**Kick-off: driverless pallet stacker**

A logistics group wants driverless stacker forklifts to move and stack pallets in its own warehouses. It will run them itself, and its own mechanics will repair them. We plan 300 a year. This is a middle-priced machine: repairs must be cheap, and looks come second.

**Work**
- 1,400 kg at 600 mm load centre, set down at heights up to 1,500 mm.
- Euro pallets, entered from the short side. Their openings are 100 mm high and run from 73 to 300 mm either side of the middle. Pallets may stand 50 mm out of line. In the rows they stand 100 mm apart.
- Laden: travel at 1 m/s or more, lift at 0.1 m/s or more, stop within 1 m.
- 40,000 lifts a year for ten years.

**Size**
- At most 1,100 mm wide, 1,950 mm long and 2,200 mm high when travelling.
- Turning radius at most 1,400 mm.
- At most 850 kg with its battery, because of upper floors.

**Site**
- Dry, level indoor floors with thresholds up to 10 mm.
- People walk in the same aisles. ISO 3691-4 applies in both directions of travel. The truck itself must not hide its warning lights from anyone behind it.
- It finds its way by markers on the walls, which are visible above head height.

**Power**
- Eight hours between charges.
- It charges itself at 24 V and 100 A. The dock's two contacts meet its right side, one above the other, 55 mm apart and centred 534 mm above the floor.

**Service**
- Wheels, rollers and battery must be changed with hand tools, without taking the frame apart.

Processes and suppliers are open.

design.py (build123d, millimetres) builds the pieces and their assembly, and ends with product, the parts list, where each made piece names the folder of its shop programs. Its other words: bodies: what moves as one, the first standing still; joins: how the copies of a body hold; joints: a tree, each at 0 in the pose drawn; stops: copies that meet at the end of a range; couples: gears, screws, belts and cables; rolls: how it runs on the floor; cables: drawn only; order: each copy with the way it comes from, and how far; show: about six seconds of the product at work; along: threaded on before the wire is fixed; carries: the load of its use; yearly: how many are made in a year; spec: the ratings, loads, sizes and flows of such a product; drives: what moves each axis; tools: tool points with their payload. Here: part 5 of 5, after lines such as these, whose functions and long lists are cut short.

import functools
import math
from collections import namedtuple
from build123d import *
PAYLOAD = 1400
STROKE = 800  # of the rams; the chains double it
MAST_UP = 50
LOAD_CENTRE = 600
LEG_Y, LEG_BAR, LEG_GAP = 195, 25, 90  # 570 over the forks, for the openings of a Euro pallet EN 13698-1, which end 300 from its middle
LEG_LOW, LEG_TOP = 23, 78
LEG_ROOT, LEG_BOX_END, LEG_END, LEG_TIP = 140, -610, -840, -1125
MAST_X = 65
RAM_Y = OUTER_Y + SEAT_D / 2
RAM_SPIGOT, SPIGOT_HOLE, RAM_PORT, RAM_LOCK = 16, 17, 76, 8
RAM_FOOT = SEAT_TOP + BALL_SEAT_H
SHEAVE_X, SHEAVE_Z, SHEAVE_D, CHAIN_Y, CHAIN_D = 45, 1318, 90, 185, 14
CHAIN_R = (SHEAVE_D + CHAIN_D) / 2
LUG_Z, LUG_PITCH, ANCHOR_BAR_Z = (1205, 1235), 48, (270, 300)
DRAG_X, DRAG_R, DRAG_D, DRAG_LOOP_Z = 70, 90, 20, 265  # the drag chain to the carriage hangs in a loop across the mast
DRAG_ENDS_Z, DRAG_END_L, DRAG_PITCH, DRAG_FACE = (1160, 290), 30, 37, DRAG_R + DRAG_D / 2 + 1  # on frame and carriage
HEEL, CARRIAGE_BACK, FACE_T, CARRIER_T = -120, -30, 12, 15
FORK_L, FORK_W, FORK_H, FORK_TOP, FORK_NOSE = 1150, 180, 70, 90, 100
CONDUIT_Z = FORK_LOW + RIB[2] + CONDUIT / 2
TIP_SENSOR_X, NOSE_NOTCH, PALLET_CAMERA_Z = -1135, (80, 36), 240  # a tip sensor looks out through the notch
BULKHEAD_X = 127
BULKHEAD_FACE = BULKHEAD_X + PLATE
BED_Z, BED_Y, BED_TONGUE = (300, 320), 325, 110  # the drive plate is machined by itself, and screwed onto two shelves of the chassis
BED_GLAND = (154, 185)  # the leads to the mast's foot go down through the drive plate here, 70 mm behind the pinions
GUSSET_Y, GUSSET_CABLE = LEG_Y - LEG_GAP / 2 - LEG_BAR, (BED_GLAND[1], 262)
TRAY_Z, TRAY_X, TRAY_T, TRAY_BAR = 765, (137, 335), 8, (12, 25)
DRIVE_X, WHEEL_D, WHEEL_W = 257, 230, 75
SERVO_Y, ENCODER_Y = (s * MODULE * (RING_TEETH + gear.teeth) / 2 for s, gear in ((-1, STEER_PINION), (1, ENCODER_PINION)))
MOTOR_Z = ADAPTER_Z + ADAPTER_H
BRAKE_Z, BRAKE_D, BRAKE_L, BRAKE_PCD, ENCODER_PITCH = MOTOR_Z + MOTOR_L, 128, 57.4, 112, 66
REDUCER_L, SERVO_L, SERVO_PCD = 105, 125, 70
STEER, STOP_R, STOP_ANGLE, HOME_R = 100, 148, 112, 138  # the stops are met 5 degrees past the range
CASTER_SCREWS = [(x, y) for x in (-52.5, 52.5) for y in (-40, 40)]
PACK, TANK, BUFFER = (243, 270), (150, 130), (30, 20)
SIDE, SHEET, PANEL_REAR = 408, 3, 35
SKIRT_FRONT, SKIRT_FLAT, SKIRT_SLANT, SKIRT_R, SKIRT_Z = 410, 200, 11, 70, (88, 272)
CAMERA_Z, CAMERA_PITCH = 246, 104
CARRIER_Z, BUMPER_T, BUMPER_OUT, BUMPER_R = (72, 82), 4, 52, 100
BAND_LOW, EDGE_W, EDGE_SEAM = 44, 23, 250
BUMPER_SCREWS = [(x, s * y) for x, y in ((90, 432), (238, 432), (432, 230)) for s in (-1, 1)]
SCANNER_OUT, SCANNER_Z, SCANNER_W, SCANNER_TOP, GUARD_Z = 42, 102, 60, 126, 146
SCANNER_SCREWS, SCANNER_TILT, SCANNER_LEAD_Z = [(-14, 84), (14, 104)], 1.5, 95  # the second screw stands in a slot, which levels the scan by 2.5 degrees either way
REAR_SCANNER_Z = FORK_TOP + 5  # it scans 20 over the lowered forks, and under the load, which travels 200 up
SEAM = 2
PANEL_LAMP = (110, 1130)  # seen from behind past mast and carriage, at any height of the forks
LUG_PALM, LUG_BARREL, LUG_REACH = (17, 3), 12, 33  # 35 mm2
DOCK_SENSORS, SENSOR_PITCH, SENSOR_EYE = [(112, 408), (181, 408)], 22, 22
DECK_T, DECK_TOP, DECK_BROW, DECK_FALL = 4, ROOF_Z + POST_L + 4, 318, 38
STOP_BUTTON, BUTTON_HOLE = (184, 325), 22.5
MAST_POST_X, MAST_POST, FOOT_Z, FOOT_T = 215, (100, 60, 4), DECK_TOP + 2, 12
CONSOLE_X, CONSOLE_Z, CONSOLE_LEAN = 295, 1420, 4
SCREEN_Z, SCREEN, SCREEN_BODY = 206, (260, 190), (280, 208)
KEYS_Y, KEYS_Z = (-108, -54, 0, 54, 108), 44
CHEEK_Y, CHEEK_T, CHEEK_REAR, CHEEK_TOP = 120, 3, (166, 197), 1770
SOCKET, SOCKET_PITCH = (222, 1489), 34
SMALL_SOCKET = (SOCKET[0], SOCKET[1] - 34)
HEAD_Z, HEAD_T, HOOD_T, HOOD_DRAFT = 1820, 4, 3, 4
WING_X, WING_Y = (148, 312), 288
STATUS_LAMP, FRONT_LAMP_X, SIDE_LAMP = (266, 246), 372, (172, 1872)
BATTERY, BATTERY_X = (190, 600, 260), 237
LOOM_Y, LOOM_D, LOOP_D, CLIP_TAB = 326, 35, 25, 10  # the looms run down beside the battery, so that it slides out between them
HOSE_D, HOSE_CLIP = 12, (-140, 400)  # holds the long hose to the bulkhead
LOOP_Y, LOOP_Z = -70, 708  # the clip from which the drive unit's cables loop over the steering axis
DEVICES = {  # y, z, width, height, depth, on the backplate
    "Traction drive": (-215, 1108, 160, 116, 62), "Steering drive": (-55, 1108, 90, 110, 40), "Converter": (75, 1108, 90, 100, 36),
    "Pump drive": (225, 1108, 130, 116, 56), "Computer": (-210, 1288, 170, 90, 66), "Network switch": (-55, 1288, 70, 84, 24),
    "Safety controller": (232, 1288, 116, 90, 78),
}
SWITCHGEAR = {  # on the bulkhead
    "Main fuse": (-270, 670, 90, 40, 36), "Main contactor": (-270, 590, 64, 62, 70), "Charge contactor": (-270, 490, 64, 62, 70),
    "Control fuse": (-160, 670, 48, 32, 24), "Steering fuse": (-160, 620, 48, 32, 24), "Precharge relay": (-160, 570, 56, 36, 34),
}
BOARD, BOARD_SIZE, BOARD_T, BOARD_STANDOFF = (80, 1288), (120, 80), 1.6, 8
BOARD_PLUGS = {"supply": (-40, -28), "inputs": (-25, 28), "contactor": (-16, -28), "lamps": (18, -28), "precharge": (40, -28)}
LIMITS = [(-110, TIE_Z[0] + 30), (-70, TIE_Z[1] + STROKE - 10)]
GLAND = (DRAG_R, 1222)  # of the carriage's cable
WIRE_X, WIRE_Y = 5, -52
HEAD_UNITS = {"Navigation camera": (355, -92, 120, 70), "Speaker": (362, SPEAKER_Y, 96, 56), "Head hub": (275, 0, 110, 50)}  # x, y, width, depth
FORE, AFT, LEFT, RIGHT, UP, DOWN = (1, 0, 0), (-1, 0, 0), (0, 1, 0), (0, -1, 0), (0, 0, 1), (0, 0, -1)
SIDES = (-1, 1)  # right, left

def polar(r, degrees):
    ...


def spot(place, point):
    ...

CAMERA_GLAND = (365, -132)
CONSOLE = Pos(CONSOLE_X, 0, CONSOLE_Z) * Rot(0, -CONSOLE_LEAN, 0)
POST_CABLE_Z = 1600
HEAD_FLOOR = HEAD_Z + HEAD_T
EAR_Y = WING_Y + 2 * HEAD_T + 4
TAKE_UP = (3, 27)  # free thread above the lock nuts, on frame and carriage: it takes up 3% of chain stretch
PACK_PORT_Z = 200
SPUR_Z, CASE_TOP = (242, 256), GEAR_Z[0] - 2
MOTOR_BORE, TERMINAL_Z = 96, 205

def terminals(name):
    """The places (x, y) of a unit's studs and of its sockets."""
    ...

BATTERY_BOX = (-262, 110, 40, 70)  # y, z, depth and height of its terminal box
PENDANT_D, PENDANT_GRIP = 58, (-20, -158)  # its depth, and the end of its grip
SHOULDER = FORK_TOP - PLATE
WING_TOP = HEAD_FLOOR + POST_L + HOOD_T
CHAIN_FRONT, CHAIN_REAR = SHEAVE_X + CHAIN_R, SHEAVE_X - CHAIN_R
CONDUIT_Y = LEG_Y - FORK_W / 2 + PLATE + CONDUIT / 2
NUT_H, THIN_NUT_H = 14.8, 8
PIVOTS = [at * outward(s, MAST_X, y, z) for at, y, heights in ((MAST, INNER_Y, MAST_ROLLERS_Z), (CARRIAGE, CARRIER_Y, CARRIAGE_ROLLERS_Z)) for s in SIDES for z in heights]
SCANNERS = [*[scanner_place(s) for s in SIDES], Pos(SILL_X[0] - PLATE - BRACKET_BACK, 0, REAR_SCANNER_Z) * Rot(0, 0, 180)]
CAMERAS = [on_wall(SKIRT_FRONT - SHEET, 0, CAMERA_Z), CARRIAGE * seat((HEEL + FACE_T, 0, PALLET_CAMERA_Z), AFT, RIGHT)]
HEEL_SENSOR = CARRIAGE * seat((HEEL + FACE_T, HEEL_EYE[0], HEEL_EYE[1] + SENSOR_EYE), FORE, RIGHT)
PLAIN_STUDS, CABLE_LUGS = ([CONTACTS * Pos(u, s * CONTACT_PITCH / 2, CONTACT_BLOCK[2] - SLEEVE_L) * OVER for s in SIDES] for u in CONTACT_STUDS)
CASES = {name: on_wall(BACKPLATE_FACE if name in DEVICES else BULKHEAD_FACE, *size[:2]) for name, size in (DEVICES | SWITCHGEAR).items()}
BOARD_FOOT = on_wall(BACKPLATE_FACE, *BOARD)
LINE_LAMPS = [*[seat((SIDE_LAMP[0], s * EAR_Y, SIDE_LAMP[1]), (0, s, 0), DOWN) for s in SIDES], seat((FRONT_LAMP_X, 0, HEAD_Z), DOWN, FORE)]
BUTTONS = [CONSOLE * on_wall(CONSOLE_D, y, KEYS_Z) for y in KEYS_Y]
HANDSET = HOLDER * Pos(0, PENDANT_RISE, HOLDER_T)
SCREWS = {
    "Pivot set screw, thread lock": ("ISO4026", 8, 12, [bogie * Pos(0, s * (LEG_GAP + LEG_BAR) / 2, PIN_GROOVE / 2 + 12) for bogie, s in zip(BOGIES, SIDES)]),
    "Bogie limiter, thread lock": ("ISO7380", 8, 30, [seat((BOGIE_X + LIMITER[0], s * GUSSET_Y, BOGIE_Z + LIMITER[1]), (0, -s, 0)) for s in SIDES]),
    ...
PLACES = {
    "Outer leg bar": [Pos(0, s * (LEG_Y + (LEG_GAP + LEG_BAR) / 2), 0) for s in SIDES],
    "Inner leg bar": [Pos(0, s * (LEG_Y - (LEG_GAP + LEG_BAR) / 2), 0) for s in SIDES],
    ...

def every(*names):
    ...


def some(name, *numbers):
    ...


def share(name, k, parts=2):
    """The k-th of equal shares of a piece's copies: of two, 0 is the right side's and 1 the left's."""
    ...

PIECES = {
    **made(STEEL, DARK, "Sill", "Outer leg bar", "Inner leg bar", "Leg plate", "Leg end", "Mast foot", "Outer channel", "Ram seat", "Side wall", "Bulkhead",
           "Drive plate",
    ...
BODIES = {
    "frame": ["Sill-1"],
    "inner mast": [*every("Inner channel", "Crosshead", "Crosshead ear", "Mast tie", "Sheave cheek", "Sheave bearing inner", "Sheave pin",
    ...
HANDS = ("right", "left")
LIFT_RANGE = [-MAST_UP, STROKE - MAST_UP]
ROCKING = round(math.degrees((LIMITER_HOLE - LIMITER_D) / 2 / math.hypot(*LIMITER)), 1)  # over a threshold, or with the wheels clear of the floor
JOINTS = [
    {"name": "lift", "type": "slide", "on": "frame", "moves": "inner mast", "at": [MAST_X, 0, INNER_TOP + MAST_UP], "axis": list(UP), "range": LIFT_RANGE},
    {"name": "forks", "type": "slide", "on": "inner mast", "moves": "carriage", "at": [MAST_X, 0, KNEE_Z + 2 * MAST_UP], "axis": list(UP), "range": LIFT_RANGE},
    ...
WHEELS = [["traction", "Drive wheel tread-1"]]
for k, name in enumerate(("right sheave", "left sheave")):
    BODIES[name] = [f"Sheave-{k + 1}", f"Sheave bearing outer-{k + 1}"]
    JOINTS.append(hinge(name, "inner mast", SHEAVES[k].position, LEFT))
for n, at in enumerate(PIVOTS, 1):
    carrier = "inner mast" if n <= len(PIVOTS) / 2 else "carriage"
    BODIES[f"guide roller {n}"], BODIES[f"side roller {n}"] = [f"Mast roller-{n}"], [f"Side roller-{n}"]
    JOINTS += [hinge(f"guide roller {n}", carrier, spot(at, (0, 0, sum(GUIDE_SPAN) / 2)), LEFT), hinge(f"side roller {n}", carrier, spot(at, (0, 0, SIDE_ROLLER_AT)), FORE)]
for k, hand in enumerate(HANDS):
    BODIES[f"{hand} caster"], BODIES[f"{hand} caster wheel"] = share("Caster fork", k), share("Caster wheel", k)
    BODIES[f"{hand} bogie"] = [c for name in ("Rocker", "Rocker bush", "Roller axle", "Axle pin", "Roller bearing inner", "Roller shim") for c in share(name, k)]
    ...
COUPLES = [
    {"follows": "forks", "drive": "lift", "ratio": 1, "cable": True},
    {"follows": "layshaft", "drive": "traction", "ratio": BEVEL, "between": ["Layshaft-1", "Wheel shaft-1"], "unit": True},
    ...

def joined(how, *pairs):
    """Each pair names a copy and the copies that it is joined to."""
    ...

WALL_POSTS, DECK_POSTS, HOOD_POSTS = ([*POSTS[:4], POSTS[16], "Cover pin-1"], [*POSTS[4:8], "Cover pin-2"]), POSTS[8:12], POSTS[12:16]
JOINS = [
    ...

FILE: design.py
    *joined("snap", *zip(every("Sheave pin"), every("Sheave circlip")),
            *zip(every("Scanner bracket"), every("Scanner grommet")), ("Backplate-1", "Backplate grommet-1"),
            ("Bulkhead-1", *every("Gusset grommet")), ("Console plate-1", "Console grommet-1"),
            ("Sensor post-1", *every("Post grommet")), ("Head plate-1", *every("Head grommet"))),
    ["Pendant magnet-1", "Pendant holder-1", "magnet"],
]


# ---- Order of assembly
def put(names, way=None, travel=60):
    return [{"put": list(names), **({"from": list(way), "travel": travel} if way else {})}]


def from_sides(name, travel=60, inward=False):
    return [step for k, s in enumerate(SIDES) for step in put(share(name, k), (0, -s if inward else s, 0), travel)]


def moved(names, *path):
    """Brings copies in along several straight moves, listed from their place outward."""
    return [{"put": list(names), "path": [list(move) for move in path]}]


def axial(name, copies=None, travel=None, sign=1, then=None):
    """Puts copies in along their own z axes, those of one direction together; inside the cabinet they come in from the front first."""
    ways = {}
    for copy, at in zip(every(name), PLACES[name]):
        if copies is None or copy in copies:
            ways.setdefault(tuple(round(sign * v, 4) + 0.0 for v in at.z_axis.direction), []).append(copy)
    travel = travel or SCREWS[name][2] + 4
    return [step for way, names in ways.items() for step in (moved(names, Vector(way) * travel, Vector(then) * 320) if then else put(names, way, travel))]


def group(name, steps, way, travel, path=None):
    return [{"group": name, "steps": steps}, {"put": ["@" + name], "path": path} if path else {"put": ["@" + name], "from": list(way), "travel": travel}]


def unit(names, way, travel, path=None):
    return [{"put": every(*names), "path": path}] if path else put(every(*names), way, travel)


def roller_steps(n):
    bearing = lambda e: [f"Roller bearing inner-{2 * n + e}", f"Roller bearing outer-{2 * n + e}"]
    roller = [*put([f"Roller core-{n + 1}", f"Roller tyre-{n + 1}"]), *put(bearing(1), RIGHT, 20), *put(bearing(2), LEFT, 20)]
    return [*put([f"Roller axle-{n + 1}"], LEFT, 15), *put([f"Roller shim-{2 * n + 1}"], LEFT, 90), *group(f"roller {n + 1}", roller, LEFT, 90),
            *put([f"Roller shim-{2 * n + 2}"], LEFT, 15)]


def bogie_steps(k):
    rocker = lambda n: [*put([f"Rocker-{n}"]), *put([f"Rocker bush-{n}"], LEFT, 15)]
    return [*rocker(2 * k + 1), *roller_steps(2 * k), *roller_steps(2 * k + 1), *group(f"{HANDS[k]} rocker", rocker(2 * k + 2), LEFT, 30),
            *put(share("Axle pin", k), UP, 45)]


def fork_steps(k):
    return [*put(share("Fork", k)), *put(share("Fork conduit", k), DOWN), *put(share("Fork rib", k), DOWN), *put(share("Fork nose", k), DOWN)]


def guide_rollers(k):
    bearings = [step for n in range(4 * k + 1, 4 * k + 5) for step in put([f"Roller hub-{n}", f"Mast roller-{n}", f"Side roller-{n}"], PIVOTS[n - 1].z_axis.direction, 25)]
    return [*axial("Roller pivot", share("Roller pivot", k), 15), *bearings, *axial("Hub screw, thread lock", share("Hub screw, thread lock", k))]


def ball_seats(k):
    return [step for n in (2 * k + 1, 2 * k + 2) for step in put([f"Cone seat-{n}", f"Ball washer-{n}"], UP, 15)]


def drag_end(k):
    return [*axial("Drag chain end", share("Drag chain end", k), 10), *axial("Drag chain screw, nylon patch", share("Drag chain screw, nylon patch", k))]


def anchors(k):
    return [step for n in (2 * k + 1, 2 * k + 2) for step in (
        *group(f"anchor {n}", [*put([f"Chain anchor-{n}"]), *put([f"Anchor lock nut-{n}"], DOWN, 95)], UP, 90), *put([f"Anchor nut-{n}"], DOWN, 55))]


def scanner(n):
    return [*axial("Scanner grommet", [f"Scanner grommet-{n}"], 10), *put([f"Scanner body-{n}", f"Scanner collar-{n}", f"Scanner window-{n}"],
        SCANNERS[n - 1].x_axis.direction, 80),
            *axial("Scanner screw, thread lock", share("Scanner screw, thread lock", n - 1, 3))]


def caster(k):
    shims = [step for shim in reversed(share("Caster shim", k)) for step in put([shim], DOWN, 175)]
    return shims + put([f"Caster plate-{k + 1}", f"Caster fork-{k + 1}", f"Caster wheel-{k + 1}"], DOWN, 170)


CHASSIS = [
    *put(["Sill-1"]), *from_sides("Inner leg bar"), *from_sides("Leg plate"), *from_sides("Leg end"), *from_sides("Outer leg bar"), *from_sides("Mast foot"),
    *put(["Scanner riser-1"], AFT), *put(["Scanner bracket-3"], AFT), *put(every("Outer channel"), UP), *put(every("Side wall"), FORE), *from_sides("Ram seat"),
    *put(every("Mast stiffener"), AFT), *put(every("Mast head tie"), UP, 100), *put(["Bulkhead-1"], UP, 1350), *put(["Drive guard-1"], UP, 300),
    *put(every("Drive shelf"), FORE, 260), *put(every("Caster pedestal"), FORE, 200), *put(every("Backplate boss"), FORE, 30),
    *put(["Roof plate-1"], UP), *put(every("Cover lug"), FORE, 80), *put([*every("Pillar"), *DECK_POSTS], UP), *put(WALL_POSTS[0], RIGHT), *put(WALL_POSTS[1], LEFT),
    *put(every("Skirt stay"), FORE), *put(["Bumper carrier-1"], DOWN, 80),
]
RUNNING_GEAR = [
    *[step for k in (0, 1) for step in group(f"{HANDS[k]} bogie", bogie_steps(k), DOWN, 90)], *from_sides("Bogie pin", 150),
    *axial("Pivot set screw, thread lock", travel=25),
    *axial("Bogie limiter, thread lock"), *caster(0), *caster(1),
    *[step for name, (_, y) in zip(every("Caster screw, thread lock"), 2 * CASTER_SCREWS) for step in moved([name], (0, 0, -30), (0, y / 2, 0), (0, 0, -150))],
]
DRIVE_UNIT = [
    *group("drive plate", [*put(["Drive plate-1"]), *put(every("Steering stop pin"), DOWN, 25), *axial("Cable gland", every("Cable gland")[1:], 15)], FORE, 300),
    *axial("Drive plate screw, thread lock"),
    *put(["Hose clip-1"], FORE, 30), *axial("Clip screw, thread lock", some("Clip screw, thread lock", 4)),
    *unit(["Slewing bearing outer", "Slewing bearing inner"], UP, 40), *axial("Bearing screw", travel=50, then=FORE),
    *group("steering servo", [*put(every("Steering reducer case", "Steering reducer output", "Steering reducer input")),
                              *unit(["Steering stator", "Steering rotor"], UP, 35),
                              *axial("Servo flange screw", travel=130), *put(["Pinion key-1"], LEFT, 10)], UP, 60),
    *group("steering encoder", [*put(every("Steering encoder", "Steering encoder shaft")), *put(["Encoder pinion key-1"], RIGHT, 10)], UP, 60),
    *axial("Servo screw", travel=255, then=FORE),
    *put(every("Pinion", "Encoder pinion"), DOWN, 40), *put(every("Pinion washer", "Encoder pinion washer"), DOWN, 10), *axial("Pinion screw, thread lock"),
    *axial("Encoder pinion screw, thread lock"),
    *group("wheel gear", [*put(every("Gear case", "Wheel shaft", "Layshaft", "Input shaft", "Wheel shaft bearing", "Wheel shaft seal", "Layshaft bearing",
                                     "Input bearing")),
                          *unit(["Drive wheel centre", "Drive wheel tread"], RIGHT, 140), *axial("Wheel screw, thread lock"), *put(["Ring gear-1"], UP, 80)], DOWN, 360),
    *put(["Motor adapter-1"], UP, 40), *axial("Gearbox screw", travel=115, then=FORE), *unit(["Traction stator", "Traction rotor", "Motor bearing"], UP, 80),
    *axial("Motor screw", travel=330, then=FORE), *unit(["Brake body", "Brake disc"], UP, 80), *axial("Brake screw", travel=95, then=FORE),
    *put(["Traction encoder-1"], UP, 30),
    *axial("Encoder screw, thread lock"), *put(["Proximity switch-1"], UP, 55), *put(["Switch lock nut-1"], UP, 15),
]
CARRIAGE_STEPS = [
    *put(["Carriage plate-1"]), *put(every("Heel plate", "Outer heel plate"), FORE, 130),
    *[step for k in (0, 1) for step in group(f"{HANDS[k]} fork", fork_steps(k), DOWN, 80)],
    *put(every("Roller plate"), FORE, 130), *put(["Anchor bar-1"], FORE, 150), *put(["Drag bracket-1"], FORE),
    *from_sides("Carriage side"), *put(["Carriage top-1"], UP), *guide_rollers(1), *anchors(1), *put(["Junction box-1"], UP), *axial("Junction screw, thread lock"),
    *drag_end(1), *put(["Pallet camera-1"], FORE, 15), *axial("Camera screw, thread lock", share("Camera screw, thread lock", 1)), *axial("Fork sensor", travel=20),
    *put(["Heel sensor-1"], FORE, 20), *axial("Sensor screw"),
]
INNER_MAST = [
    *put(["Crosshead-1"]), *put(every("Sheave cheek"), DOWN), *put(every("Inner channel"), DOWN), *from_sides("Crosshead ear"), *put(["Mast tie-1"], FORE),
    *guide_rollers(0),
    *[step for n in (1, 2) for step in group(f"sheave {n}", [*put([f"Sheave-{n}"]),
        *put([f"Sheave bearing inner-{n}", f"Sheave bearing outer-{n}"], LEFT, 35)], DOWN, 100)],
    *axial("Sheave pin", travel=60, sign=-1), *axial("Sheave screw, thread lock"), *axial("Sheave circlip", travel=10), *group("carriage", CARRIAGE_STEPS, DOWN, 600),
]
LIFT = [
    *put(["Height encoder-1"], UP), *axial("Wire encoder screw, thread lock"), *scanner(3),
    *ball_seats(0), *[step for n in (1, 2) for step in put([f"Ram barrel-{n}", f"Ram rod-{n}"], UP, 30)], *axial("Ram set screw, thread lock", travel=25),
    *put(every("Ram clamp"), UP, 170), *axial("Clamp screw"), *ball_seats(1),
    *group("mast", INNER_MAST, UP, 1400), *axial("Rod screw, thread lock", travel=80),
    *[step for n in (1, 2) for step in group(f"lug {n}", [*put([f"Anchor lug-{n}"]), *anchors(0)[3 * n - 3:3 * n]], None, 0, [[0, 0, -60], [-200, 0, 0]])],
    *axial("Lug screw, thread lock"), *group("drag hanger", [*put(["Drag hanger-1"]), *drag_end(0)], AFT, 200), *axial("Hanger screw, thread lock"),
    *put(some("Proximity switch", 2, 3), FORE, 20), *put(some("Switch lock nut", 2, 3), FORE, 45),
    *[step for n in range(1, 5) for step in moved([f"Buffer stud-{n}", f"Buffer rubber-{n}", f"Buffer top-{n}"], (0, 0, 45), (320, 0, 0))],
    *group("power pack", [*put(every("Oil tank", "Valve block", "Pump motor")), *axial("Pack tie screw", travel=250)], FORE, 260),
    *axial("Pack screw, thread lock", travel=520, then=FORE),
]
SENSOR_POST = [
    *put(["Sensor post-1"]), *put(["Post foot-1"], DOWN), *put(["Head plate-1"], UP), *put(HOOD_POSTS, UP), *put(["Right cheek-1"], RIGHT), *put(["Left cheek-1"], LEFT),
    *put(["Console plate-1"], FORE), *[step for n, s in enumerate(SIDES, 1) for step in moved([f"Post grommet-{n}"], (0, 15 * s, 0), (0, 0, -120))],
    *axial("Console grommet", travel=10), *put(["Pendant socket-1"], RIGHT, 20), *put(["Service socket-1"], LEFT, 20), *axial("Socket screw, thread lock"),
    *put(["Diagnostic socket-1"], RIGHT, 15),
    *put(["Console gasket-1"], CONSOLE.x_axis.direction, 10),
    *group("console", [*put(["Console shell-1"]), *axial("Push button", travel=40), *put(["Key switch-1"], CONSOLE.x_axis.direction, 40),
                       *axial("Panel nut", every("Panel nut")[2:7], 30, -1), *unit(["Touchscreen", "Touchscreen glass"], CONSOLE.x_axis.direction, 50)],
                       CONSOLE.x_axis.direction, 50),
    *axial("Screen screw, thread lock"), *[step for n in (1, 2, 3) for step in put([f"Line lamp-{n}", f"Line lens-{n}"], LINE_LAMPS[n - 1].z_axis.direction,
        10)], *axial("Lamp screw, thread lock"),
    *axial("Head grommet", travel=10), *put(every("Navigation camera", "Speaker", "Head hub"), UP), *axial("Head unit screw, nylon patch"),
    *group("hood", [*put(["Hood-1"]), *[step for n in (1, 2) for step in put([f"Status lamp-{n}", f"Status dome-{n}"], UP, 30)],
                    *put(every("Panel nut")[7:9], DOWN, 25)], UP, 140),
    *axial("Hood washer", travel=10), *axial("Hood screw, nylon patch"),
]
TOP = [
    *group("deck", [*put(["Deck-1"]), *[step for n in (1, 2) for step in put([f"Emergency stop body-{n}", f"Emergency stop head-{n}"], UP, 55)],
                    *put(every("Panel nut")[:2], DOWN, 45)], UP, 100),
    *axial("Deck washer", travel=10), *axial("Deck screw, nylon patch"), *group("sensor post", SENSOR_POST, UP, 40), *axial("Post screw", travel=150, then=FORE),
]
ELECTRICS = [
    *axial("Gusset grommet", travel=15), *put(["Cable gland-1"], FORE, 15),
    *group("backplate", [*put(["Backplate-1"]), *axial("Backplate grommet", travel=10), *put(every(*DEVICES), FORE), *axial("Device screw, nylon patch"),
                         *put(every("Board spacer"), FORE), *put(["Interface board-1"], FORE),
                         *axial("Board screw")], None, 0, [[30, 0, 0], [0, 0, -60], [300, 0, 0]]), *axial("Backplate screw, thread lock"),
    *put(every(*SWITCHGEAR), FORE, 20), *axial("Switchgear screw, thread lock"), *put(["Loop clip-1"], FORE, 30),
    *axial("Clip screw, thread lock", some("Clip screw, thread lock", 3)),
    *group("tray", [*put(["Battery tray-1"]), *put(["Tray bar-1"], DOWN)], FORE, 260), *axial("Tray screw, thread lock"), *put(every("Tray shim"), UP),
    *put(every("Loom clip"), FORE, 30), *axial("Clip screw, thread lock", some("Clip screw, thread lock", 1, 2)), *put(["Battery-1"], FORE, 260),
    *axial("Battery screw, thread lock"), *axial("Battery stop screw, thread lock"),
]
CONTACT_STEPS = [
    *put(["Contact block-1"]), *put(every("Contact sleeve"), RIGHT, 20), *put(every("Contact bar"), RIGHT), *put(every("Terminal pad"), LEFT, 15),
    *put(every("Cable lug"), LEFT, 10), *axial("Contact washer", travel=10), *axial("Contact screw"), *axial("Terminal screw"),
]


def panel_lamp(k):
    return [*put([f"Status lamp-{k + 3}", f"Status dome-{k + 3}"], (0, SIDES[k], 0), 30), *axial("Panel nut", some("Panel nut", k + 10), 25, -1)]


COVERS = [
    *group("skirt", [*put(["Skirt-1"]), *put(every("Scanner guard"), FORE, 120), *put(every("Scanner roof"), UP), *put(some("Scanner bracket", 1, 2), DOWN, 10),
                     *scanner(1), *scanner(2), *put(["Depth camera-1"], AFT, 15),
                     *axial("Camera screw, thread lock", share("Camera screw, thread lock", 0))], FORE, 420), *axial("Skirt screw, thread lock"),
    *group("bumper", [*put(["Bumper plate-1"]), *put(["Bumper band-1"], DOWN), *put(["Front safety edge-1"], FORE, 260), *from_sides("Side safety edge")], FORE, 460),
    *[step for n, (x, y) in enumerate(BUMPER_SCREWS, 1) for step in moved([f"Bumper screw, thread lock-{n}"], (0, 0, 16),
        (80, 0, 0) if x > SKIRT_FRONT else (0, math.copysign(80, y), 0))],
    *group("right panel", [*put(["Right panel-1"]), *panel_lamp(0), *group("contacts", CONTACT_STEPS, RIGHT, 30),
                           *axial("Contact block washer", travel=10), *axial("Contact block screw, thread lock"), *axial("Contact block nut", travel=15),
                           *put(every("Dock sensor"), LEFT), *axial("Dock sensor screw")], RIGHT, 40),
    *group("left panel", [*put(["Left panel-1"]), *panel_lamp(1)], LEFT, 60), *axial("Panel screw, thread lock"),
    *group("front cover", [*put(["Front cover-1"]), *from_sides("Cover fork", inward=True)], FORE, 340), *put(["Pendant holder-1"], RIGHT),
    *axial("Cover washer", travel=10), *axial("Cover screw, nylon patch"), *axial("Holder screw, nylon patch"),
    *group("pendant", [*put(every("Pendant", "Pendant face", "Pendant key")), *put(["Pendant magnet-1"], -HANDSET.z_axis.direction, 10)], RIGHT, 40),
]
ORDER = CHASSIS + RUNNING_GEAR + DRIVE_UNIT + LIFT + TOP + ELECTRICS + COVERS

# ---- Cables, hoses and chains
def lead(d, *way, finish="black rubber"):
    """A cable along straight runs with round corners. A name among the points says which body carries those that follow."""
    points, body = [], "frame"
    for item in way:
        if isinstance(item, str):
            body = item
        else:
            points.append((body, Vector(*item)))
    ways = [(b - a).normalized() for (_, a), (_, b) in zip(points, points[1:])]
    through = [(*points[0], ways[0])]
    for (body, p), a, b in zip(points[1:], ways, ways[1:]):
        reach = 3.4 * d * math.tan(math.acos(min(a.dot(b), 1)) / 2)
        through += [(body, p - a * reach, a), (body, p + b * reach, b)] if reach > 0.5 else [(body, p, a)]
    through.append((*points[-1], ways[-1]))
    return {"d": d, "finish": finish, "through": [[body, [round(v, 2) for v in p], [round(v, 4) for v in way]] for body, p, way in through]}


def stud(name, k, row=0):
    return spot(CASES[name], (*terminals(name)[row][k], (DEVICES | SWITCHGEAR)[name][4] + 8))


def socket(name, k):
    return stud(name, k, 1)


def board_plug(name):
    return spot(BOARD_FOOT, (*BOARD_PLUGS[name], BOARD_STANDOFF + BOARD_T))


def out_to(x, p):
    """Straight forward from a terminal."""
    return (x, p[1], p[2])


def bridge(d, a, b, x, z=None, **more):
    """From one terminal to another, at a distance in front of both."""
    return lead(d, a, out_to(x, a), *([(x, a[1], z), (x, b[1], z)] if z else []), out_to(x, b), b, **more)


def lane(s, u, v, z):
    """A place in the loom of that side, u forward and v outward of its middle."""
    return (LOOM_X + u, s * (LOOM_Y + v), z)


def down_loom(a, s, u, v, low, high=None):
    """From a terminal on the backplate over to a lane, and down it past the battery."""
    top = lane(s, u, v, high or a[2])
    return [a, out_to(min(top[0], 340) if high else top[0], a), *([(340, a[1], high)] if high else []), top, lane(s, u, v, low)]


def slant_to_loom(a, s, u, v, low):
    """The same from a stud that stands too near its loom for two square bends."""
    return [a, out_to(270, a), lane(s, u, v, a[2]), lane(s, u, v, low)]


def over_axis(d, a, u, v, across_clip, y, end, high=None, **more):
    """Down the right loom, through the clip on the bulkhead, and in a loop to the drive unit."""
    x, z = BULKHEAD_FACE + 1.5 + LOOP_D / 2 + across_clip[0], LOOP_Z + across_clip[1]
    return lead(d, *down_loom(a, -1, u, v, z, high), (x, LOOP_Y - 70, z), (x, y, z), "drive unit", (DRIVE_X + end[0], y, z), (DRIVE_X + end[0], y, end[1]), **more)


def behind_pinion(s, high, low, x):
    """Back over the drive plate, down through a gland in it, and out through the bulkhead to the mast's foot."""
    y, (gland, _), z = s * BED_GLAND[1], BED_GLAND, GUSSET_CABLE[1]
    beside = y if s > 0 else y - 30  # clear of the steering reducer
    return [(LOOM_X, beside, high), (gland + 55, beside, high), (gland, y, high), (gland, y, z), (106, y, z), (106, y, low), (x, y, low)]


def over_sheave(d, y, front, rear, finish):
    """Up in front of a sheave, over it, and down to the carriage."""
    round_it = [["inner mast", [SHEAVE_X + x, y, SHEAVE_Z + MAST_UP + z], [-z / CHAIN_R, 0, x / CHAIN_R]] for x, z in (polar(CHAIN_R, a) for a in range(0, 181, 45))]
    return {"d": d, "finish": finish, "through": [*front, *round_it, ["carriage", [CHAIN_REAR, y, rear], list(DOWN)]]}


def drag_loop(d, down, up, finish):
    """Down from the frame, round a loop that rises as the inner mast does, and up to the carriage."""
    turn = [["inner mast", [DRAG_X, y, DRAG_LOOP_Z + MAST_UP + z], [0, z / DRAG_R, -y / DRAG_R]] for y, z in (polar(DRAG_R, -a) for a in range(0, 181, 45))]
    return {"d": d, "finish": finish, "through": [*down, *turn, *up]}


POWER, WIRE, SIGNAL = 10, 4, 5  # 35 mm2; 4 mm2, or a sensor lead of two to four cores; multi-core
PLUS, PHASE, GREY = {"finish": "red rubber"}, {"finish": "orange rubber"}, {"finish": "grey rubber"}
BOX_X, BOX_Y, BOX_LOW, BOX_TOP = BATTERY_X + BATTERY[0] / 2 + 20, BATTERY_BOX[0], TRAY_Z + BATTERY_BOX[1] - 35, TRAY_Z + BATTERY_BOX[1] + 35
LOOM_X, PORT_Z, RAM_PORT_Z = TRAY_X[1] + 1.5 + LOOM_D / 2, BED_Z[1] + BUFFER[1] + PACK_PORT_Z, RAM_FOOT + RAM_PORT
PUMP_STUD_Z, HOSE_X = PORT_Z + 165, BULKHEAD_FACE + 1.5 + HOSE_D / 2
HUB_X, HUB_Z = HEAD_UNITS["Head hub"][0], HEAD_FLOOR + 18
MINUS_LUG, PLUS_LUG = (spot(at, (LUG_REACH, 0, LUG_BARREL / 2)) for at in CABLE_LUGS)

DRAG_TOP, DRAG_FOOT = (DRAG_X, DRAG_R, DRAG_ENDS_Z[0]), (DRAG_X, -DRAG_R, DRAG_ENDS_Z[1] + 2 * MAST_UP)
SERVO_PLUG_Z = BED_Z[1] + REDUCER_L + SERVO_L - 42
BOX_FACE, BOX_Z = CHAIN_REAR - 20, ANCHOR_BAR_Z[1] + 2 * MAST_UP + 18
CHAIN_ENDS = [z + THIN_NUT_H + free + 12 for z, free in zip((LUG_Z[1], ANCHOR_BAR_Z[1] + 2 * MAST_UP), TAKE_UP)]
FORK_LEAD_Z, TIP_LEAD_Z = CONDUIT_Z + 2 * MAST_UP, SHOULDER + 2 * MAST_UP - 6

LIFT_LINES = [
    *[over_sheave(CHAIN_D, s * CHAIN_Y, [["frame", [CHAIN_FRONT, s * CHAIN_Y, CHAIN_ENDS[0]], list(UP)]], CHAIN_ENDS[1], "blackened steel") for s in SIDES],
    # Thermoplastic hoses DN6, 210 bar, which bend to a radius of 35; their G1/4 fittings are left out
    lead(HOSE_D, (PACK[0], PACK[1] + 66, PORT_Z), (PACK[0], RAM_Y, PORT_Z), (PACK[0], RAM_Y, RAM_PORT_Z), (MAST_X + 55, RAM_Y, RAM_PORT_Z)),
    lead(HOSE_D, (PACK[0] - 32, PACK[1] - 66, PORT_Z), (PACK[0] - 32, 160, PORT_Z), (HOSE_X, 105, PORT_Z), (HOSE_X, 0, HOSE_CLIP[1]),
         (HOSE_X, -200, HOSE_CLIP[1]), (225, -285, RAM_PORT_Z),
         (225, -RAM_Y, RAM_PORT_Z), (MAST_X + 55, -RAM_Y, RAM_PORT_Z)),
    lead(1.5, (WIRE_X, WIRE_Y, LEG_TOP + 80), "carriage", (WIRE_X, WIRE_Y, ANCHOR_BAR_Z[0] + 2 * MAST_UP), finish="stainless steel"),  # the height encoder's wire; its eye is left out
]
POWER_CABLES = [
    lead(POWER, (BOX_X, BOX_Y - 12, BOX_LOW), (BOX_X, BOX_Y - 12, stud("Main fuse", 0)[2]), out_to(260, stud("Main fuse", 0)), stud("Main fuse", 0), **PLUS),
    bridge(POWER, stud("Main fuse", 1), stud("Main contactor", 1), 255, **PLUS),
    lead(POWER, *slant_to_loom(stud("Traction drive", 0), -1, 0, 11, stud("Main contactor", 0)[2]), out_to(275, stud("Main contactor", 0)),
         stud("Main contactor", 0), **PLUS),
    lead(POWER, (BOX_X, stud("Traction drive", 1)[1], BOX_TOP), out_to(BOX_X, stud("Traction drive", 1)), stud("Traction drive", 1)),
    bridge(POWER, stud("Traction drive", 0), stud("Pump drive", 1), 285, 1172, **PLUS),
    bridge(POWER, stud("Traction drive", 1), stud("Pump drive", 0), 285, 1150),
    *[over_axis(POWER, stud("Traction drive", 2 + k), 11 * (k - 1), 0, at, 22 - 22 * k, (93, MOTOR_Z + TERMINAL_Z), **PHASE) for k,
      at in enumerate(((-6, 0), (3, 5), (3, -5)))],
    lead(POWER, *down_loom(stud("Pump drive", 2), 1, 6, 5, PUMP_STUD_Z), (LOOM_X + 6, PACK[1] - 20, PUMP_STUD_Z), (PACK[0] + 72, PACK[1] - 20, PUMP_STUD_Z), **PHASE),
    lead(POWER, *slant_to_loom(stud("Pump drive", 3), 1, -6, 5, PUMP_STUD_Z), (PACK[0] + 72, PACK[1] + 20, PUMP_STUD_Z), **PHASE),
    lead(POWER, PLUS_LUG, out_to(262, PLUS_LUG), out_to(262, stud("Charge contactor", 0)), stud("Charge contactor", 0), **PLUS),
    lead(POWER, stud("Charge contactor", 1), out_to(290, stud("Charge contactor", 1)), out_to(290, stud("Main fuse", 1)), stud("Main fuse", 1), **PLUS),
    lead(POWER, MINUS_LUG, out_to(275, MINUS_LUG), (275, -290, MINUS_LUG[2]), (BOX_X, BOX_Y + 18, MINUS_LUG[2]), (BOX_X, BOX_Y + 18, BOX_LOW)),
    bridge(WIRE, stud("Main contactor", 0), stud("Steering fuse", 0), 235, 645, **PLUS),
    lead(WIRE, *down_loom(socket("Steering drive", 0), -1, -11, 9, 640), out_to(315, stud("Steering fuse", 1)), stud("Steering fuse", 1), **PLUS),
    bridge(WIRE, stud("Traction drive", 1), socket("Steering drive", 1), 262, 1040),
    bridge(WIRE, stud("Main fuse", 1), stud("Control fuse", 0), 205, **PLUS),
    lead(WIRE, *down_loom(socket("Converter", 0), -1, 11, 9, 690), out_to(315, stud("Control fuse", 1)), stud("Control fuse", 1), **PLUS),
    bridge(WIRE, stud("Pump drive", 0), socket("Converter", 1), 250, 1036),
    bridge(WIRE, stud("Control fuse", 1), stud("Precharge relay", 1), 200, **PLUS),
    bridge(WIRE, stud("Precharge relay", 0), stud("Main contactor", 0), 232, **PLUS),
]
CONTROL_CABLES = [
    bridge(SIGNAL, socket("Converter", 2), socket("Computer", 9), 262, **GREY),
    bridge(SIGNAL, socket("Converter", 3), board_plug("supply"), 240, **GREY),
    bridge(SIGNAL, socket("Converter", 4), socket("Safety controller", 0), 266, **GREY),
    bridge(WIRE, socket("Converter", 2), socket("Network switch", 3), 230, **GREY),
    bridge(SIGNAL, socket("Computer", 8), socket("Network switch", 0), 255, **GREY),
    bridge(SIGNAL, socket("Network switch", 3), socket("Safety controller", 0), 270, 1310, **GREY),
    bridge(SIGNAL, socket("Computer", 8), board_plug("inputs"), 300, **GREY),
    bridge(SIGNAL, socket("Computer", 0), socket("Traction drive", 0), 260, **GREY),  # CANopen
    bridge(SIGNAL, socket("Traction drive", 3), socket("Steering drive", 2), 252, **GREY),
    bridge(SIGNAL, socket("Steering drive", 2), socket("Pump drive", 0), 248, 1140, **GREY),
    lead(SIGNAL, (BOX_X, BOX_Y, BOX_TOP), (BOX_X, BOX_Y, 1040), (300, BOX_Y, 1075), (300, BOX_Y, 1210), out_to(285, socket("Computer", 0)), socket("Computer", 0),
         **GREY),  # the battery's management board ends the bus
    # Safe torque off: each drive has a two-channel lead of its own
    bridge(SIGNAL, socket("Safety controller", 1), socket("Pump drive", 1), 266, **GREY),
    bridge(SIGNAL, socket("Safety controller", 13), socket("Steering drive", 5), 296, 1235, **GREY),
    bridge(SIGNAL, socket("Safety controller", 14), socket("Traction drive", 4), 303, 1203, **GREY),
    bridge(WIRE, socket("Converter", 4), socket("Pump drive", 0), 240, **GREY),  # the drives' logic supply, looped on through the bus cables
    bridge(SIGNAL, socket("Traction drive", 1), socket("Safety controller", 15), 317, 1186, **GREY),  # the brake's current passes a safety contact
    bridge(WIRE, socket("Pump drive", 2), socket("Safety controller", 7), 275, **GREY),  # the lowering valve's current passes a safety contact
    bridge(SIGNAL, socket("Safety controller", 12), socket("Traction drive", 2), 324, 1195, **GREY),  # the traction encoder's signal, passed on
    lead(WIRE, socket("Computer", 7), out_to(255, socket("Computer", 7)), (255, *LIMITS[1]), (BULKHEAD_X + 48, *LIMITS[1]), **GREY),
    *[lead(SIGNAL, (STOP_BUTTON[0], s * STOP_BUTTON[1], DECK_TOP - 47), (STOP_BUTTON[0], s * STOP_BUTTON[1], 1215), (310, s * STOP_BUTTON[1], 1215),
           (310, socket("Safety controller", 2)[1], 1215), out_to(310, socket("Safety controller", 2)), socket("Safety controller", 2),
           finish="yellow rubber") for s in SIDES],
]
LOWER_CABLES = [
    over_axis(SIGNAL, socket("Safety controller", 16), -9, -10, (-5, -8), 11, (46, BRAKE_Z + BRAKE_L), 1180, **GREY),  # brake
    over_axis(SIGNAL, socket("Safety controller", 9), 9, -10, (-5, 8), -11, (18, BRAKE_Z + BRAKE_L + 32), 1160, **GREY),  # traction encoder
    lead(8, *down_loom(socket("Steering drive", 3), -1, 0, -10, SERVO_PLUG_Z), (LOOM_X, SERVO_Y, SERVO_PLUG_Z), (DRIVE_X + 42, SERVO_Y, SERVO_PLUG_Z), **PHASE),
    lead(SIGNAL, *down_loom(socket("Safety controller", 10), 1, 12, -6, 470, 1150), (LOOM_X + 12, ENCODER_Y, 360), (DRIVE_X + 29, ENCODER_Y, 360), **GREY),
    lead(WIRE, *down_loom(socket("Steering drive", 4), 1, 14, 0, 490), (DRIVE_X + HOME_R, 150, 420), (DRIVE_X + HOME_R, 0, 380),
         (DRIVE_X + HOME_R, 0, CASE_TOP + 52), **GREY),
    lead(WIRE, *down_loom(socket("Computer", 7), -1, 14, -5, 440, 1130), (370, *LIMITS[0]), (BULKHEAD_X + 48, *LIMITS[0]), **GREY),
    lead(SIGNAL, *down_loom(socket("Safety controller", 8), 1, 8, -11, 620, 1130), (382, PACK[1], PORT_Z + 14), (PACK[0] + 108, PACK[1], PORT_Z + 14), **GREY),
    lead(WIRE, *down_loom(socket("Safety controller", 3), -1, -14, -5, socket("Main contactor", 0)[2], 1120), out_to(275, socket("Main contactor", 0)),
         socket("Main contactor", 0), **GREY),
    lead(WIRE, *down_loom(board_plug("contactor"), -1, -7, 13, socket("Charge contactor", 0)[2], 1110), out_to(275, socket("Charge contactor", 0)),
         socket("Charge contactor", 0), **GREY),
    lead(WIRE, *down_loom(board_plug("precharge"), -1, -14, 5, socket("Precharge relay", 0)[2], 1090), out_to(315, socket("Precharge relay", 0)),
         socket("Precharge relay", 0), **GREY),
    *[lead(SIGNAL, socket("Safety controller", 4 + k), out_to(335, socket("Safety controller", 4 + k)), (335, s * 300, 1170), (335, s * 375, 1100), (335, s * 375, 260),
           spot(SCANNERS[k], (-90, 0, SCANNER_LEAD_Z)), spot(SCANNERS[k], (-SCANNER_W / 2, 0, SCANNER_LEAD_Z)), **GREY) for k, s in enumerate(SIDES)],
    lead(SIGNAL, *down_loom(socket("Safety controller", 6), 1, 0, -12, 500, 1140), *behind_pinion(1, 400, REAR_SCANNER_Z + SCANNER_LEAD_Z, 42),
         (42, 0, REAR_SCANNER_Z + SCANNER_LEAD_Z), spot(SCANNERS[2], (-SCANNER_W / 2, 0, SCANNER_LEAD_Z)), **GREY),
    lead(SIGNAL, *down_loom(socket("Safety controller", 11), -1, 7, 13, 440, 1140), *behind_pinion(-1, 370, 125, 52), (52, WIRE_Y - 24, 125), **GREY),
    lead(SIGNAL, *down_loom(socket("Computer", 4), -1, 14, 5, 480, 1100), (*CAMERA_GLAND, 400), (*CAMERA_GLAND, CAMERA_Z), (401, -90, CAMERA_Z),
         (401, -42, CAMERA_Z), **GREY),
    lead(WIRE, socket("Computer", 1), out_to(315, socket("Computer", 1)), (315, -300, 1150), (315, -388, 1090), (315, -388, 425), (230, -375, 425),
         (DOCK_SENSORS[1][0], -375, 425),
         (DOCK_SENSORS[1][0], 15 - SIDE, 425), **GREY),
    lead(WIRE, (DOCK_SENSORS[1][0] - 16, 9 - SIDE, 425), (DOCK_SENSORS[0][0] + 16, 9 - SIDE, 425), **GREY),
    lead(WIRE, socket("Safety controller", 6), out_to(318, socket("Safety controller", 6)), (318, 310, 1150), (318, 396, 1090), (128, 396, 1090),
         (128, 396, 62), (16, 396, 62),
         (16, SIDE + BUMPER_OUT + 11, 62), (PANEL_REAR, SIDE + BUMPER_OUT + 11, 62)),
    *[lead(WIRE, (EDGE_SEAM - SEAM, s * (SIDE + BUMPER_OUT + 11), 62), (EDGE_SEAM + SEAM, s * (SIDE + BUMPER_OUT + 11), 62)) for s in SIDES],
]
CARRIAGE_CABLES = [
    # The drag chain's links are drawn as a plain sleeve, simplified; its loop takes up the lift chains' stretch, and bends the hybrid cable to 10 diameters
    drag_loop(DRAG_D, [["frame", list(DRAG_TOP), list(DOWN)]], [["carriage", list(DRAG_FOOT), list(UP)]], "black plastic"),
    drag_loop(9, lead(9, socket("Computer", 6), out_to(290, socket("Computer", 6)), (290, *GLAND), (DRAG_X, *GLAND), DRAG_TOP)["through"],
              lead(9, "carriage", DRAG_FOOT, (DRAG_X, -DRAG_R, BOX_Z + 70), (CHAIN_REAR, -20, BOX_Z + 70), (CHAIN_REAR, -20, BOX_Z + 18))["through"], "black rubber"),
    *[lead(WIRE, "carriage", (BOX_FACE, s * 30, BOX_Z), (-55, s * 30, BOX_Z), (-55, s * 72, 320), (-55, s * 72, 225), (-10, s * 72, 225),
           (-10, s * CONDUIT_Y, FORK_LEAD_Z),
           (LEG_END - 40, s * CONDUIT_Y, FORK_LEAD_Z), (-1050, s * LEG_Y, TIP_LEAD_Z), (TIP_SENSOR_X + 8, s * LEG_Y, TIP_LEAD_Z)) for s in SIDES],
    *[lead(WIRE, "carriage", (BOX_FACE, y, BOX_Z), (-70, y, BOX_Z), out_to(-70, end), end) for y,
      end in ((10, spot(HEEL_SENSOR, (0, 15, 12))), (-10, spot(CAMERAS[1], (0, 0, -9))))],
]
UPPER_CABLES = [
    lead(8, socket("Network switch", 1), out_to(280, socket("Network switch", 1)), (280, -3, 1315), (MAST_POST_X - 4, -3, 1315),
         (MAST_POST_X - 4, -3, HUB_Z + 5), (HUB_X - 25, -3, HUB_Z + 5)),
    lead(SIGNAL, board_plug("lamps"), out_to(MAST_POST_X - 4, board_plug("lamps")), (MAST_POST_X - 4, 7, 1310), (MAST_POST_X - 4, 7, HUB_Z),
         (HUB_X - 25, 7, HUB_Z), **GREY),
    lead(6, socket("Computer", 3), out_to(290, socket("Computer", 3)), (290, 5, 1325), (MAST_POST_X + 5, 5, 1325), (MAST_POST_X + 5, 5, POST_CABLE_Z),
         spot(CONSOLE, (0, 5, POST_CABLE_Z - CONSOLE_Z)), **GREY),
    *[lead(WIRE, (SOCKET[0], s * (CHEEK_Y - 12), SOCKET[1]), (SOCKET[0], -4, SOCKET[1]), (SOCKET[0], -4, 1335), (270, -4, 1335), out_to(270, end), end, **GREY)
      for s, end in zip(SIDES, (socket("Computer", 2), socket("Network switch", 2)))],
    lead(WIRE, (SMALL_SOCKET[0], 9 - CHEEK_Y, SMALL_SOCKET[1]), (SMALL_SOCKET[0], -75, SMALL_SOCKET[1]), (SOCKET[0], -60, SOCKET[1]), (SOCKET[0], -4, SOCKET[1]),
         (SOCKET[0], -4, 1335), (265, -4, 1335), out_to(265, socket("Computer", 5)), socket("Computer", 5), **GREY),
    *[lead(WIRE, spot(CONSOLE, (20, y, SCREEN_Z - SCREEN_BODY[1] / 2)), spot(CONSOLE, (20, y, KEYS_Z + 9)), **GREY) for y in KEYS_Y if y != KEYS_Y[1]],
    lead(WIRE, spot(BUTTONS[1], (0, 0, -30)), spot(BUTTONS[1], (0, 0, -75)), (SOCKET[0], KEYS_Y[1] - 6, SOCKET[1]), (SOCKET[0], -4, SOCKET[1]),
         (SOCKET[0], -4, 1335), (275, -4, 1335),
         out_to(275, socket("Converter", 5)), socket("Converter", 5), **GREY),
    lead(SIGNAL, socket("Converter", 6), out_to(284, socket("Converter", 6)), (284, 9, 1320), (MAST_POST_X + 1, 9, 1320), (MAST_POST_X + 1, 9, HUB_Z - 6),
         (HUB_X - 25, 9, HUB_Z - 6), **GREY),
    lead(WIRE, (HUB_X + 25, -45, HUB_Z), (HEAD_UNITS["Navigation camera"][0] - 35, -45, HUB_Z), **GREY),
    lead(WIRE, (HUB_X + 25, 51, HUB_Z), (HEAD_UNITS["Speaker"][0] - 28, 51, HUB_Z), **GREY),
    *[lead(WIRE, (STATUS_LAMP[0], s * 55, HUB_Z), (STATUS_LAMP[0], s * STATUS_LAMP[1], HUB_Z), (STATUS_LAMP[0], s * STATUS_LAMP[1], WING_TOP - 22),
           **GREY) for s in SIDES],
    *[lead(WIRE, (HUB_X - 20, s * 55, HUB_Z), (HUB_X - 20, s * 100, HUB_Z), (SIDE_LAMP[0] + 45, s * (WING_Y - 24), HUB_Z),
           (SIDE_LAMP[0] + 45, s * (WING_Y - 24), HEAD_Z - 14),
           (SIDE_LAMP[0] + 45, s * (EAR_Y + 34), HEAD_Z - 14), (SIDE_LAMP[0] + 45, s * (EAR_Y + 34), SIDE_LAMP[1] - 8),
           (SIDE_LAMP[0] + 26, s * (EAR_Y + 34), SIDE_LAMP[1] - 8)) for s in SIDES],
    lead(WIRE, (HUB_X + 25, 0, HUB_Z), (FRONT_LAMP_X - 45, 0, HUB_Z), (FRONT_LAMP_X - 45, 0, HEAD_Z - 12), (FRONT_LAMP_X - 13, 0, HEAD_Z - 12)),
    # Between the two rows of devices, and out through the side walls to the panels' lamps
    *[lead(WIRE, board_plug("lamps"), out_to(185, board_plug("lamps")), (185, 125, 1203), (185, s * 316, 1203), (200, s * 316, PANEL_LAMP[1]),
           (200, s * 368, PANEL_LAMP[1]), (PANEL_LAMP[0], s * 368, PANEL_LAMP[1]), (PANEL_LAMP[0], s * (SIDE - 22), PANEL_LAMP[1]), **GREY) for s in SIDES],
]
GRIP_END, COIL_TOP = spot(HANDSET, (*PENDANT_GRIP, 31)), (372, -384, 1345)
PENDANT_CORD = [  # coiled from the grip on, and straight at the plug; the coil is drawn as a plain sleeve
    {"d": 20, "finish": "black rubber", "through": [["frame", list(GRIP_END), list(DOWN)], ["frame", [195, -440, 1150], [0.25, 0, -1]],
                                                    ["frame", [295, -432, 1018], list(FORE)], ["frame", [376, -404, 1160], [0.05, 0.1, 1]],
                                                    ["frame", list(COIL_TOP), [-0.1, 0.2, 1]]]},
    lead(6, COIL_TOP, (366, -374, 1385), (SOCKET[0], -195, SOCKET[1] - 10), (SOCKET[0], -172, SOCKET[1]), (SOCKET[0], -CHEEK_Y - 28, SOCKET[1])),
]


product = {
    "name": "Driverless pallet stacker forklift robot",
    "yearly": 300,
    "pieces": PIECES,
    "bodies": BODIES,
    "joins": JOINS,
    "joints": JOINTS,
    "stops": [{"joint": "lift", "at": at, "between": ["Ram rod-1", "Ram barrel-1"]} for at in LIFT_RANGE]
    + [{"joint": f"{hand} bogie", "at": s * ROCKING, "between": [f"Rocker-{k + 2}", f"Bogie limiter, thread lock-{k + 1}"]} for k, hand in enumerate(HANDS) for s in SIDES],
    "couples": COUPLES,
    "drives": [
        {"joint": "traction", "by": ["Traction stator-1", "Traction rotor-1"], "rated": 128, "peak": 300, "speed": 750, "brake": True},
        {"joint": "steering", "by": ["Steering stator-1", "Steering rotor-1"], "rated": 110, "peak": 300, "speed": 90},
        {"joint": "lift", "by": ["Ram barrel-1", "Ram rod-1"], "rated": 34600, "peak": 38400, "speed": 57, "brake": True},
    ],
    "tools": [{"on": "Fork-1", "at": [HEEL - LOAD_CENTRE, -LEG_Y, FORK_TOP + 2 * MAST_UP], "payload_kg": PAYLOAD / 2},
              {"on": "Fork-2", "at": [HEEL - LOAD_CENTRE, LEG_Y, FORK_TOP + 2 * MAST_UP], "payload_kg": PAYLOAD / 2}],
    "rolls": {"along": list(FORE), "wheels": WHEELS, "driven_by": "traction"},
    "carries": [{"on": every("Fork"), "newtons": round(PAYLOAD * 9.81)}],
    # Rails
    # 24 V battery, 180 Ah: 250 A main fuse, then the main contactor, then traction drive (105 A, 240 A peak) and pump drive (120 A), and by a 30 A fuse the steering drive (13 A, 39 A for a second).
    # Precharge, 2.6 A: control fuse, precharge relay with 10 ohm, the drives' side of the main contactor, which closes once they report 90% of the battery's voltage.
    # 24 V charging, 100 A: contact bars, charge contactor, main fuse. The bars are dead until the dock sensors answer.
    # 24 V control, 10 A: main fuse, 15 A fuse, isolated converter, which the key switch enables. It feeds computer, network switch, safety controller, interface board, the drives' logic and the head's hub.
    # Traction drive: three phases to the motor, and the brake's current by way of a safety contact; they loop over the steering axis with the encoder's lead.
    # Steering drive: servo and its encoder by one hybrid cable; home switch by a lead.
    # Pump drive: two cables to the pump motor, and the lowering valve's regulated current by way of a safety contact.
    # Interface board: the coils of charge contactor and precharge relay, the side panels' status lamps, and the head's status lamps and line lamps by way of the hub.
    # Safety controller: both stop buttons, three scanners, the safety edges, and the traction, steering and height encoders, whose values it passes on.
    #   It picks the scanners' fields by speed, direction and steering angle, and allows 1.5 m/s (1 laden) only cabinet first, steered under 10 degrees, with the forks under 300;
    #   otherwise 0.3 m/s. Each drive has a safe torque off lead of its own, and the coils of brake, lowering valve and main contactor each pass two of its relay contacts in series.
    #   Every trip (scanner, overspeed, stop button, edge) at once takes the pump's torque off and opens the contacts of valve and brake, so that lift and travel stop whatever
    #   computer and drives do; traction and steering lose their torque once the truck stands, after 1 s at most. Stop buttons and edges also drop the main contactor.
    #   Forks first, the height encoder picks the rear scanner's field: through the carriage's arch, 80 degrees wide, with the forks lifted 10 mm or less; all round from 150 mm.
    #   Between these the forks or the pallet cut the scan, and the truck lifts but doesn't travel forks first. As the forks enter a pallet, the field shortens with the travel.
    # Battery: its management board reports charge, current and cell temperature by CANopen; the computer sends the truck to charge by them, and parks it before the board cuts off.
    # Computer: CANopen to the drives and the battery, mast limit switches, dock sensors, skirt camera, console, pendant, diagnostic socket, and by a hybrid cable (24 V, Ethernet, three signals) the carriage's
    #   junction box with pallet camera, tip sensors and heel sensor.
    #   It checks the drive wheel's tread by its turns between wall markers, and parks the truck for each 2 mm lost until the console confirms that the castors' shims are out.
    # Network switch: computer, safety controller, service socket and the head's hub, which feeds navigation camera and speaker.
    # Each line below is a whole cable with all its cores; plugs, cable ties and all lugs but the charging contacts' are left out
    "cables": LIFT_LINES + POWER_CABLES + CONTROL_CABLES + LOWER_CABLES + CARRIAGE_CABLES + UPPER_CABLES + PENDANT_CORD,
    "order": ORDER,
    "show": [
        {"move": {"traction": -360}, "seconds": 1.5},
        {"move": {"lift": STROKE - MAST_UP}, "seconds": 2.5},
        {"move": {"lift": 60}, "seconds": 1.5},
        {"move": {"steering": 90}, "seconds": 0.8},
        {"move": {"steering": -30}, "seconds": 0.9},
        {"move": {"steering": 0}, "seconds": 0.4},
        {"move": {"traction": 180}, "seconds": 1.8},
    ],
    "spec": {"grams": 754000, "size": [1755, 970, 1960], "volts": 24, "watts": 430, "run_hours": 8},
}
